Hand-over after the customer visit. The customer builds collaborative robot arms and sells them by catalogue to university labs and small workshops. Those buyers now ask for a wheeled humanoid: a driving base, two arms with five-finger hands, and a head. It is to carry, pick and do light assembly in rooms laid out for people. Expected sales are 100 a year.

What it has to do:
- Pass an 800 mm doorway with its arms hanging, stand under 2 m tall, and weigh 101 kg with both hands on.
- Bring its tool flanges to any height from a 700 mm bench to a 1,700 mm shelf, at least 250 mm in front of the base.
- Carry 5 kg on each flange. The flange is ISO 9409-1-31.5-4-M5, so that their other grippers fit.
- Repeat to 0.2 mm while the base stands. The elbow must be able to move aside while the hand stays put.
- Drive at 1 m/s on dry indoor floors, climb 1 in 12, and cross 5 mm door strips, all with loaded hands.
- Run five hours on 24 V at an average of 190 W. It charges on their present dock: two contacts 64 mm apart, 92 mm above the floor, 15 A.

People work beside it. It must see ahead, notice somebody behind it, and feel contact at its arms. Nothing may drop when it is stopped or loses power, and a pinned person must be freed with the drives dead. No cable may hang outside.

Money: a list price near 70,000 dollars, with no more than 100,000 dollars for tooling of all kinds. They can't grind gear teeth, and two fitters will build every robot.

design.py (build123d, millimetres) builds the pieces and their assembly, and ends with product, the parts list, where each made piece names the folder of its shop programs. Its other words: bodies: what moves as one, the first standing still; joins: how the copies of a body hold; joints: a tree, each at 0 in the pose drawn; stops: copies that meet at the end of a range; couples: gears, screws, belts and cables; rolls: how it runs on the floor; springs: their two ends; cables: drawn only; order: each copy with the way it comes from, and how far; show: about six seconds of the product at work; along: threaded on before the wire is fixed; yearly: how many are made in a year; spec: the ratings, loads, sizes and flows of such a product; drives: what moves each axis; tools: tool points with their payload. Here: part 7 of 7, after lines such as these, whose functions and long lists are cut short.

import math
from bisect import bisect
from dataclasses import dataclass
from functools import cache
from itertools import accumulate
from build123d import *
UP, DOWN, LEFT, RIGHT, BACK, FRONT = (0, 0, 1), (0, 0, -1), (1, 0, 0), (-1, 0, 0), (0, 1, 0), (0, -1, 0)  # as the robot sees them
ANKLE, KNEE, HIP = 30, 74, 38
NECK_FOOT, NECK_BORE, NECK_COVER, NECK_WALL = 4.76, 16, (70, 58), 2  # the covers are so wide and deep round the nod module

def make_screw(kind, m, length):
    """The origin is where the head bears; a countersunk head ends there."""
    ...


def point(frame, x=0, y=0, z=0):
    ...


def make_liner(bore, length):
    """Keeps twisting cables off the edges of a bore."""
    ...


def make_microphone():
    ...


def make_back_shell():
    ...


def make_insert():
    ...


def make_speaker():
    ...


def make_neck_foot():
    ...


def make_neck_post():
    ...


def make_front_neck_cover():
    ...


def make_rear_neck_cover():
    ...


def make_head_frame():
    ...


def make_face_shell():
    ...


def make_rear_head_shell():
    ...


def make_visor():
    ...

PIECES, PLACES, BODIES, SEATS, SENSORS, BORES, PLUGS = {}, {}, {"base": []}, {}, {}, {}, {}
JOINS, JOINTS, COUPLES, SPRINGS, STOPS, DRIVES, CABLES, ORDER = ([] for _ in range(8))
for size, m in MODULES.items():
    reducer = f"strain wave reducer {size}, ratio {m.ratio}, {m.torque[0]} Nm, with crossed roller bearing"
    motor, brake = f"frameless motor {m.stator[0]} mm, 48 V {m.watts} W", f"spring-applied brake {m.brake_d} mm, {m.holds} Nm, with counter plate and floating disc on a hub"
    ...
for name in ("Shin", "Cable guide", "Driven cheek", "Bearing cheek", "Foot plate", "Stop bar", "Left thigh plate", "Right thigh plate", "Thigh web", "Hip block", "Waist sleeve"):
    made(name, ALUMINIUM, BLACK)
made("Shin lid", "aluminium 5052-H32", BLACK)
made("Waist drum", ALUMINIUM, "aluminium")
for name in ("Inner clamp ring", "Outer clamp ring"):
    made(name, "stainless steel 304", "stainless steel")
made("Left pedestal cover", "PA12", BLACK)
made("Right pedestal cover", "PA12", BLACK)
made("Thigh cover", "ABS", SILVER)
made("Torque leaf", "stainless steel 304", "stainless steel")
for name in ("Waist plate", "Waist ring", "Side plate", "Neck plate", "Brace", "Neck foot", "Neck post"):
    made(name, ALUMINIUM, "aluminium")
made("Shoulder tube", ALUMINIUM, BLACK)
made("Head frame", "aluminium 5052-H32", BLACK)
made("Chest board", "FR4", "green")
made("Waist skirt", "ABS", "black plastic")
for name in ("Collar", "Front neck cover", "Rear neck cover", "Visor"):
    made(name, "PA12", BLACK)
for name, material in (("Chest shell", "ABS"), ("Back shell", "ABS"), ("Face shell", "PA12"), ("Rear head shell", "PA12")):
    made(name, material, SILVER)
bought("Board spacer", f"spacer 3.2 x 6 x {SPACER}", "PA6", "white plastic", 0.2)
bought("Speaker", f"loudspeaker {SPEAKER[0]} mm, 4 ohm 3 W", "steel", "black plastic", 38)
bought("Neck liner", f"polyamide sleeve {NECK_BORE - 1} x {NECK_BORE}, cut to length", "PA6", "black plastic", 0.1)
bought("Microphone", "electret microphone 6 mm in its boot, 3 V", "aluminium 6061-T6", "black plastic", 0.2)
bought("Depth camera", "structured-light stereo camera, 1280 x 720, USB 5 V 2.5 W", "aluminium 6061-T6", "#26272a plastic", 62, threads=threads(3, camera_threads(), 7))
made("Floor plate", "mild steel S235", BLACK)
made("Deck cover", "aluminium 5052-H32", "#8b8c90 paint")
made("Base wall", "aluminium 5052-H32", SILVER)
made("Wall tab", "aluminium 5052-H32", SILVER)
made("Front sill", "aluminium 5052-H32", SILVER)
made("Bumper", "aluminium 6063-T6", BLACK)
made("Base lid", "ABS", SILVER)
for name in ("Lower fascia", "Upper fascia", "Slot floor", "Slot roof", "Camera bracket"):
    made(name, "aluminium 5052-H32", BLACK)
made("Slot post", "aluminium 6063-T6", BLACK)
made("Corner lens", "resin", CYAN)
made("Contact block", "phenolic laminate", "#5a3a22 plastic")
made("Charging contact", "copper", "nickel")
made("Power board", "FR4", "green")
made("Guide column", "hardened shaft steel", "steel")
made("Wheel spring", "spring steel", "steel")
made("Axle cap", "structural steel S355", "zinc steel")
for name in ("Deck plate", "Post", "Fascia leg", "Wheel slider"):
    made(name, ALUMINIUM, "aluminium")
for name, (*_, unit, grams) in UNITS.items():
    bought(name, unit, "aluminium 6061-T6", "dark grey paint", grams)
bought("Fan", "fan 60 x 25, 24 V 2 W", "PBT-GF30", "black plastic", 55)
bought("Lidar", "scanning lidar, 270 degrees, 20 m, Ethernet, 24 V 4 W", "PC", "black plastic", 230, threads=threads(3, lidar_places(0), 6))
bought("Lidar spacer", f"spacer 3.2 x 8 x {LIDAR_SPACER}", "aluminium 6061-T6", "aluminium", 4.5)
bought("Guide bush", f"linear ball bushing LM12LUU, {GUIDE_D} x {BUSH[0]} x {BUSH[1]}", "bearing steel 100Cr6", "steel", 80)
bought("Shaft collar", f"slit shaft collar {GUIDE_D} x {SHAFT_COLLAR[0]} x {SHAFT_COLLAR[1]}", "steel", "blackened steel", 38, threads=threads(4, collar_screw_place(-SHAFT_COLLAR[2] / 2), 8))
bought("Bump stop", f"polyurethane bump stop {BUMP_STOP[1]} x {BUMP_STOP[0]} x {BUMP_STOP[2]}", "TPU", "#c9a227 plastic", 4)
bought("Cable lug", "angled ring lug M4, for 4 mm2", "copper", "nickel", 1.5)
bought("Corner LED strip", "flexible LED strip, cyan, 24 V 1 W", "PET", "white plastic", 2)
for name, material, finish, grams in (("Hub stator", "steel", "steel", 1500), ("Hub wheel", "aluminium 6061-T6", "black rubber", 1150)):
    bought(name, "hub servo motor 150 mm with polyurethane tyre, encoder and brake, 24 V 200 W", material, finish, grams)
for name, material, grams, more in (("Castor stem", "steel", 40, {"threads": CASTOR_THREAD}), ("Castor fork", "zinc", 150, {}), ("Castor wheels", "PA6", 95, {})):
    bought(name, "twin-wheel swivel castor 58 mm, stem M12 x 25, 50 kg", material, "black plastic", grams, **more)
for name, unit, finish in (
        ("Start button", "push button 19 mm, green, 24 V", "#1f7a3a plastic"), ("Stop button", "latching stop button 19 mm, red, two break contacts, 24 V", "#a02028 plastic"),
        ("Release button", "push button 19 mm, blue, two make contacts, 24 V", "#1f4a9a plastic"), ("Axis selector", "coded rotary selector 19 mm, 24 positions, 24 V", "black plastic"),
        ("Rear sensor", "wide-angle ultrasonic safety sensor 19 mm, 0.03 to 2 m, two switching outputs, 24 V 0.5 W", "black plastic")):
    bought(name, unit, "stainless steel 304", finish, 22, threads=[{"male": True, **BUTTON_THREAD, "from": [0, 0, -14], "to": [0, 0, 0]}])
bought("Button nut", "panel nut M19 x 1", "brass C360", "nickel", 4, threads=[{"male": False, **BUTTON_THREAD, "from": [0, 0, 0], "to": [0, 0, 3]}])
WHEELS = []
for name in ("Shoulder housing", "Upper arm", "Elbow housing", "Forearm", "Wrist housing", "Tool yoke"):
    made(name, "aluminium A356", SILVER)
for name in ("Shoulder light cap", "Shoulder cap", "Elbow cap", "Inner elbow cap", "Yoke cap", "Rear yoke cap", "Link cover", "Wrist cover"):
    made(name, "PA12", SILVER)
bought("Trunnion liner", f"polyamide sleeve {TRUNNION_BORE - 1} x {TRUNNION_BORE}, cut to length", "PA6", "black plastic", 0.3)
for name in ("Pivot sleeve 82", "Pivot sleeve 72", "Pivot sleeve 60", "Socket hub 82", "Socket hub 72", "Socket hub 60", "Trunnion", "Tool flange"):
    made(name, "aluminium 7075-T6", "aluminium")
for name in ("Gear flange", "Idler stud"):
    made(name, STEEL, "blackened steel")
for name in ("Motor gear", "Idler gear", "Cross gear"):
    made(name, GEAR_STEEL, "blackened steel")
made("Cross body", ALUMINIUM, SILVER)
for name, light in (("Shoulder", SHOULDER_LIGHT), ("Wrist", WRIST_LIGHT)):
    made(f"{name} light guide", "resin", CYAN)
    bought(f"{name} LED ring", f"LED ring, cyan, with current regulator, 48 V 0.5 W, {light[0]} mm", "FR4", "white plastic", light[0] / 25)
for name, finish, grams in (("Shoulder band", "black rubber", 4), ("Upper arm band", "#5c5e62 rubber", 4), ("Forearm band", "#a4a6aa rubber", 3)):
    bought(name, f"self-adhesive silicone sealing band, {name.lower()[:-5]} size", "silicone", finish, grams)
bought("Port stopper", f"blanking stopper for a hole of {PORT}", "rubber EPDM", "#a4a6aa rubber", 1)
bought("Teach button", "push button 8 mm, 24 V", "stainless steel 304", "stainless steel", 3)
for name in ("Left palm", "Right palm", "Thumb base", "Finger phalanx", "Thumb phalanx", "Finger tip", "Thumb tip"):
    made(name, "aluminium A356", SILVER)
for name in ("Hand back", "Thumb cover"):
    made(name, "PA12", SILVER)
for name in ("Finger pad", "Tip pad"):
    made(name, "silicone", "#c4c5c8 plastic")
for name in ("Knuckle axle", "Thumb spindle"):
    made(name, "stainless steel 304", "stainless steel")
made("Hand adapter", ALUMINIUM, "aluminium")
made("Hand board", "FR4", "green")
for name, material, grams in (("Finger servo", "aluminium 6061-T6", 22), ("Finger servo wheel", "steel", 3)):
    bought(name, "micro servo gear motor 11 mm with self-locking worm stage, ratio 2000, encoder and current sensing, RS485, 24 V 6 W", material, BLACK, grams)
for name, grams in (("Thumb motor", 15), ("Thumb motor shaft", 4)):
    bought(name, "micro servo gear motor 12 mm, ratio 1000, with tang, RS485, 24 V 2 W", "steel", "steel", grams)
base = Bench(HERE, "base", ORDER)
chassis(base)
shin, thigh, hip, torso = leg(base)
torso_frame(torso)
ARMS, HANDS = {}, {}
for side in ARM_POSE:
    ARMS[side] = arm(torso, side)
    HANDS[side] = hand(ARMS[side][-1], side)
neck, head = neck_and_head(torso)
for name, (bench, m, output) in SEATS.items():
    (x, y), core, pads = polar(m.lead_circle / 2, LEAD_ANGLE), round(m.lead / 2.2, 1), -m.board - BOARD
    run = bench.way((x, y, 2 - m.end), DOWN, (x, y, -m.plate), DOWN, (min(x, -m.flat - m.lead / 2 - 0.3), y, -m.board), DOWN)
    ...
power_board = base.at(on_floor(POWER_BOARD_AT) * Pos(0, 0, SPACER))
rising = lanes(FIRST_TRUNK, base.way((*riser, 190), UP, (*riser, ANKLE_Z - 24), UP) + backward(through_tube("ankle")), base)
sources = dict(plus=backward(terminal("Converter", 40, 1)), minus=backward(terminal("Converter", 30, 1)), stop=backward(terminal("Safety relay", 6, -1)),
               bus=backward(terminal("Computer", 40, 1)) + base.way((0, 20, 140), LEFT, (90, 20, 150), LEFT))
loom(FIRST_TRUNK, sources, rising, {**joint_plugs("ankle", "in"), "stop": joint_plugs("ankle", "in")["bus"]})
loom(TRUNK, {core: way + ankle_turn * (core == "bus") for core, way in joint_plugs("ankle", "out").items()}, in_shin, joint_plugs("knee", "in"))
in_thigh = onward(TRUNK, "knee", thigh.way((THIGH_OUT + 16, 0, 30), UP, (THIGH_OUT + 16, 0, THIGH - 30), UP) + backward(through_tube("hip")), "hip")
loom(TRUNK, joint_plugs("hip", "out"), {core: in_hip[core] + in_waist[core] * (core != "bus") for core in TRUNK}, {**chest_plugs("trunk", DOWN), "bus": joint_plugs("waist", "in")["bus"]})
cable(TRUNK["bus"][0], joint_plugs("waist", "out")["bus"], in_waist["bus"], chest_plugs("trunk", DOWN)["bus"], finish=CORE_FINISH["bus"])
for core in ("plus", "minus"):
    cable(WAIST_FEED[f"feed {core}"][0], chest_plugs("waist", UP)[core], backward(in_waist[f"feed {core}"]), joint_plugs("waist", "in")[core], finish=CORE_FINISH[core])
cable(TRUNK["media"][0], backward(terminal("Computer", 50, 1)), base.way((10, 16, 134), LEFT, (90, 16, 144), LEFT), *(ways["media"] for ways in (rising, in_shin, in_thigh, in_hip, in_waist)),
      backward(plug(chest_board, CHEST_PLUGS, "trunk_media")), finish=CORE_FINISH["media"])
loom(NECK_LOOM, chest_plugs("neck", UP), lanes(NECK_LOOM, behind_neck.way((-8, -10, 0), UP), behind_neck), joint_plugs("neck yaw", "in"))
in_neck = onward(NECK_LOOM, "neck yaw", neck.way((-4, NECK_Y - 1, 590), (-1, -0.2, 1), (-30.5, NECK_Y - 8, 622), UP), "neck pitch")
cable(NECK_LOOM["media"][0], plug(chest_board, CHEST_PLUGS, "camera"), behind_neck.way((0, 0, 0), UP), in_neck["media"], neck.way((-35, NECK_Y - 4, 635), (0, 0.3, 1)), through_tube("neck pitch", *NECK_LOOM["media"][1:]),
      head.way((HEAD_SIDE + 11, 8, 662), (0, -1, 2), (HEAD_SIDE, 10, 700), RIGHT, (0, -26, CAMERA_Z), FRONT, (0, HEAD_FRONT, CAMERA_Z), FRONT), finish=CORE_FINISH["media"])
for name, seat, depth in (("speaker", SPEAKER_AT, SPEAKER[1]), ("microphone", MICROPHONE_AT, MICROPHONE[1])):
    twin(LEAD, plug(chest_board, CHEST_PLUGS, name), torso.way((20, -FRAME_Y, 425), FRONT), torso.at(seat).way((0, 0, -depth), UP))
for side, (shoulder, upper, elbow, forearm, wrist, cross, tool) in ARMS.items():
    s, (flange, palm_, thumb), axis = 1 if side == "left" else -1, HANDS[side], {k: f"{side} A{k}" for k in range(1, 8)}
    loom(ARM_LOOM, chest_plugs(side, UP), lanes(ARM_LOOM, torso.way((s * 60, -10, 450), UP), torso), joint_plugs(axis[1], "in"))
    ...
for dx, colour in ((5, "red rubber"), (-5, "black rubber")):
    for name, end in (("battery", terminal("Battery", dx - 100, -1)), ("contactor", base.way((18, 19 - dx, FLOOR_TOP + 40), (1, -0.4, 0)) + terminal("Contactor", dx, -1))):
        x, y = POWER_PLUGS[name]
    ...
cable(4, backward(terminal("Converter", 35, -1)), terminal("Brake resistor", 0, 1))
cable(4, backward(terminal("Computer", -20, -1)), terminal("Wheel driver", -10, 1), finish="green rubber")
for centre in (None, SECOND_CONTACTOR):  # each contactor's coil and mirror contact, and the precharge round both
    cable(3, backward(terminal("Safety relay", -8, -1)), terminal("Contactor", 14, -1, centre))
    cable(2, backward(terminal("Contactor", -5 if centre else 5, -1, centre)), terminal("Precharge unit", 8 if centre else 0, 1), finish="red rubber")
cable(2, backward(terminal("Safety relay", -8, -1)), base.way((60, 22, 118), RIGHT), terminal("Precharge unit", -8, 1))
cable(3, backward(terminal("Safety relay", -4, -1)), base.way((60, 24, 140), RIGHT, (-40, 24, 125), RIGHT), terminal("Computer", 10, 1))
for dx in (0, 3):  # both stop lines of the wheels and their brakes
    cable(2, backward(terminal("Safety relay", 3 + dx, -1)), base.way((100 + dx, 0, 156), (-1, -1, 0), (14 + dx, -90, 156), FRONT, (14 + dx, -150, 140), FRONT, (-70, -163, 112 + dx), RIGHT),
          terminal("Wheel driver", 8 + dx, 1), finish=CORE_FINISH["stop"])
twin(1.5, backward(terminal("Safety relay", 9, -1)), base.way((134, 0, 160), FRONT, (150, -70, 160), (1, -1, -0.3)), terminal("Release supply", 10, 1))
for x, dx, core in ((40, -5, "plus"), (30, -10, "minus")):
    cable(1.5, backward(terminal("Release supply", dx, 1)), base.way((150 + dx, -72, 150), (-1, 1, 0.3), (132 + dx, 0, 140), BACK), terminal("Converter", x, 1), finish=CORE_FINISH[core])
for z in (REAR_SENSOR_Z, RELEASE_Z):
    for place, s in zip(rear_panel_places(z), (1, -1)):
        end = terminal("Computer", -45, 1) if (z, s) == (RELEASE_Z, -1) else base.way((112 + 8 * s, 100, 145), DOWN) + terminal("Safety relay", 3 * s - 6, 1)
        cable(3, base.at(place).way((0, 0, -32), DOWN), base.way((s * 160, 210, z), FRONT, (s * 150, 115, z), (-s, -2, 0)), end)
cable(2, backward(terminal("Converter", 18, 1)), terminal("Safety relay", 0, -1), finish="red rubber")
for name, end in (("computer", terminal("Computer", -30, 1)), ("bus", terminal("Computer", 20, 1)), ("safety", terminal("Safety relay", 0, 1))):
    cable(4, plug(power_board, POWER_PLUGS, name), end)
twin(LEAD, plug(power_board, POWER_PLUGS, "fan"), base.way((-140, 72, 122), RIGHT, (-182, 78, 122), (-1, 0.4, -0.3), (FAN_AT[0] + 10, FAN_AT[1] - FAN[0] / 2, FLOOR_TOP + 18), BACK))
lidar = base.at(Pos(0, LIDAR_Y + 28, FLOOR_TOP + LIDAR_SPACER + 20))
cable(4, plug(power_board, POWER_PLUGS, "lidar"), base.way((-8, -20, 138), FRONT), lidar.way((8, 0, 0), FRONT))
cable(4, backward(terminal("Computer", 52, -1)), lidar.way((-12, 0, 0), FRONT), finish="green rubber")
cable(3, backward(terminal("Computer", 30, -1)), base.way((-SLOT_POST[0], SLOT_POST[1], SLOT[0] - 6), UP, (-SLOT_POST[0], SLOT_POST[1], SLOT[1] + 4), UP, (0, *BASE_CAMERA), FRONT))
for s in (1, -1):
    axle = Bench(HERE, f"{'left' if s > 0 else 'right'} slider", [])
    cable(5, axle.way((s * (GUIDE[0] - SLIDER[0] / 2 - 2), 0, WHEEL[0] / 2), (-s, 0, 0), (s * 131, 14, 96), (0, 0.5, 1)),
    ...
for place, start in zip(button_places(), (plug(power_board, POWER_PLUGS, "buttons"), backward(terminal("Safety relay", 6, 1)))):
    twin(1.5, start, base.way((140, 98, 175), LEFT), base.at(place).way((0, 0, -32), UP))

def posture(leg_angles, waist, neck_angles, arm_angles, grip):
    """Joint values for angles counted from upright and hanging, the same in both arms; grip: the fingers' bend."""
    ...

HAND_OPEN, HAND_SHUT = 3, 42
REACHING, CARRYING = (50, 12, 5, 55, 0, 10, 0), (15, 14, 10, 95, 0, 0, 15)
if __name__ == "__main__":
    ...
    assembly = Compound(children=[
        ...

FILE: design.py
        *[place * make_insert() for place in PLACES["Insert M5"]],  # Insert M5
        PLACES["Speaker"][0] * make_speaker(),  # Speaker-1
        PLACES["Microphone"][0] * make_microphone(),  # Microphone-1
        *[place * make_screw("ISO4762", 5, 10) for place in PLACES["Screw M5x10"]],  # Screw M5x10
        PLACES["Back shell"][0] * make_back_shell(),  # Back shell-1
        *[place * make_screw("ISO4762", 3, 6) for place in PLACES["Screw M3x6"]],  # Screw M3x6
        PLACES["Neck foot"][0] * make_neck_foot(),  # Neck foot-1
        PLACES["Neck liner"][0] * make_liner(NECK_BORE, NECK_FOOT),  # Neck liner-1
        PLACES["Neck post"][0] * make_neck_post(),  # Neck post-1
        PLACES["Front neck cover"][0] * make_front_neck_cover(),  # Front neck cover-1
        PLACES["Rear neck cover"][0] * make_rear_neck_cover(),  # Rear neck cover-1
        PLACES["Head frame"][0] * make_head_frame(),  # Head frame-1
        PLACES["Face shell"][0] * make_face_shell(),  # Face shell-1
        PLACES["Visor"][0] * make_visor(),  # Visor-1
        *[place * make_screw("TAPPING", 2.9, 9.5) for place in PLACES["Tapping screw 2.9x9.5"]],  # Tapping screw 2.9x9.5
        PLACES["Rear head shell"][0] * make_rear_head_shell(),  # Rear head shell-1
        *[place * make_screw("TAPPING", 2.9, 13) for place in PLACES["Tapping screw 2.9x13"]],  # Tapping screw 2.9x13
    ])

product = {
    "name": "Wheeled dual-arm humanoid",
    "yearly": 100,
    "pieces": {name: PIECES[name] for name in PLACES},
    "bodies": BODIES,

    "joins": JOINS,  # "glue" is a retaining compound that a puller breaks at bearings, sleeves and pull dowels, and one that peels at the arms' caps
    # Bought dowels, bushes, seals, studs and inserts have their interference in their own tolerance, and are drawn at their nominal size
    "joints": JOINTS,  # each range is the axis' own; the controller bars the poses in which other links meet, or the robot would tip
    "stops": STOPS,
    "springs": SPRINGS,
    "couples": COUPLES,
    "drives": DRIVES,
    "tools": [{"on": f"Tool flange-{k + 1}", "at": point(HANDS[side][0].frame), "payload_kg": 5} for k, side in enumerate(HANDS)],
    "rolls": {"along": list(FRONT), "wheels": WHEELS},
    # Rails
    #   24 V pack, 40 Ah, 80 A fuse -> power board; the dock's contacts charge it with 15 A through a fuse and a blocking diode.
    #   24 V logic, 10 A fuse, power board -> computer, safety relay with the rear sensors, lidar, fan, four corner lights, start button. It stays on in a stop.
    #   24 V drives, 60 A, power board -> two contactors in series -> wheel driver (both hub motors with their encoders and brakes) and converter.
    #     At a start the precharge unit fills their capacitors with 2.4 A at most for one second; then the contactors close, and it opens.
    #     The controller keeps all drives together under 1400 W; rising from a crouch with both hands loaded takes 600 W.
    #     Standing loads: computer 45 W, 22 boards 33, 20 open brakes 25, wheel driver and brakes 6, sensors 10, lights and fan 8, contactors and relay 6, converter's loss 7: 140 W.
    #     An axis that stands for two seconds is held by its brake, and takes neither brake nor motor current. The pack's usable 864 Wh last 5 h at 173 W, and 4.5 h at the rated 190.
    #   48 V, 30 A, converter with brake resistor -> trunk -> ankle, knee, hip -> chest board -> waist (7.5 A fuse), each arm (10 A) and the neck (3 A).
    #     A motor's peak current flows in its phases only; the controller keeps what an arm draws from the rail under 480 W.
    #   24 V, 1.4 A, made on each hand board from the A7 board's 48 V -> five finger servos and the thumb's motor, each with its RS485 pair (green).
    #   48 V, 1.25 A, release supply on the logic's 24 V -> trunk, only in a stop and while the release button is held.
    #   5 V, 3 A, chest board -> head camera (0.5 A), amplifier and speaker (1.25 A in crests), microphone; the media lead (grey) takes their signals to the computer.
    #   The base camera hangs on the computer's USB, the lidar on its Ethernet, wheel driver and power board on its CAN.
    # Each joint's board drives its motor (three red leads) and brake (blue), and reads its torque sensor (white) and both encoder rings, which face it.
    #   It lifts the brake with 48 V for 0.2 s, and then holds it open by pulses of half duty, at a quarter of the power.
    # EtherCAT (green) runs from the computer from board to board, and branches on the chest board. The light rings hang on the 48 V plugs of the A2 and A6 boards.
    # The stop button opens both channels of the safety relay, and so does a rear sensor while the base backs or turns; its field shrinks as the base creeps onto the dock.
    #   The relay tells the computer, the drives slow down, and after 0.5 s both contactors drop and two stop lines (yellow, then in the green leads) fall at the wheel driver and at every drive and hand:
    #   one feeds the gate drivers and the other the brakes' second switch, so the torque ends and the springs set the brakes even while the motors feed the rail.
    #   The relay starts again only if both mirror contacts show that the contactors have opened.
    # To free a person, the axis selector names one joint and the release button is held: the relay starts the release supply and raises the brakes' stop line alone.
    #   The gate drivers stay dead, and that joint's board lets its brake slip in pulses, at 5 degrees a second and only the way that the selector was last turned.
    # Every loom crosses its joint on the axis, in the cable tube, where its loose cores twist between two rubber grips. The two stop lines, and the button's two channels, are drawn as one lead and one pair
    "cables": CABLES,
    "order": ORDER,
    "show": [
        {"move": {**posture((ANKLE, KNEE, HIP), 0, (-25, 10), CARRYING, HAND_OPEN), "roll": 500}, "seconds": 1.3},
        {"move": posture((48, 104, 76), 0, (0, 20), REACHING, HAND_OPEN), "seconds": 1.3},
        {"move": posture((48, 104, 76), 0, (0, 20), REACHING, HAND_SHUT), "seconds": 0.5},
        {"move": posture((8, 16, 8), 0, (0, 0), CARRYING, HAND_SHUT), "seconds": 1.4},
        {"move": posture((8, 16, 8), 60, (25, 12), (40, 25, 0, 65, 45, -25, -20), HAND_SHUT), "seconds": 1.2},
        {"move": posture((8, 16, 8), 60, (25, 12), (40, 25, 0, 65, 45, -25, -20), HAND_OPEN), "seconds": 0.5},
    ],
    "spec": {"grams": 100000 + 2 * 540, "volts": 24, "watts": 190, "run_hours": 5},
}
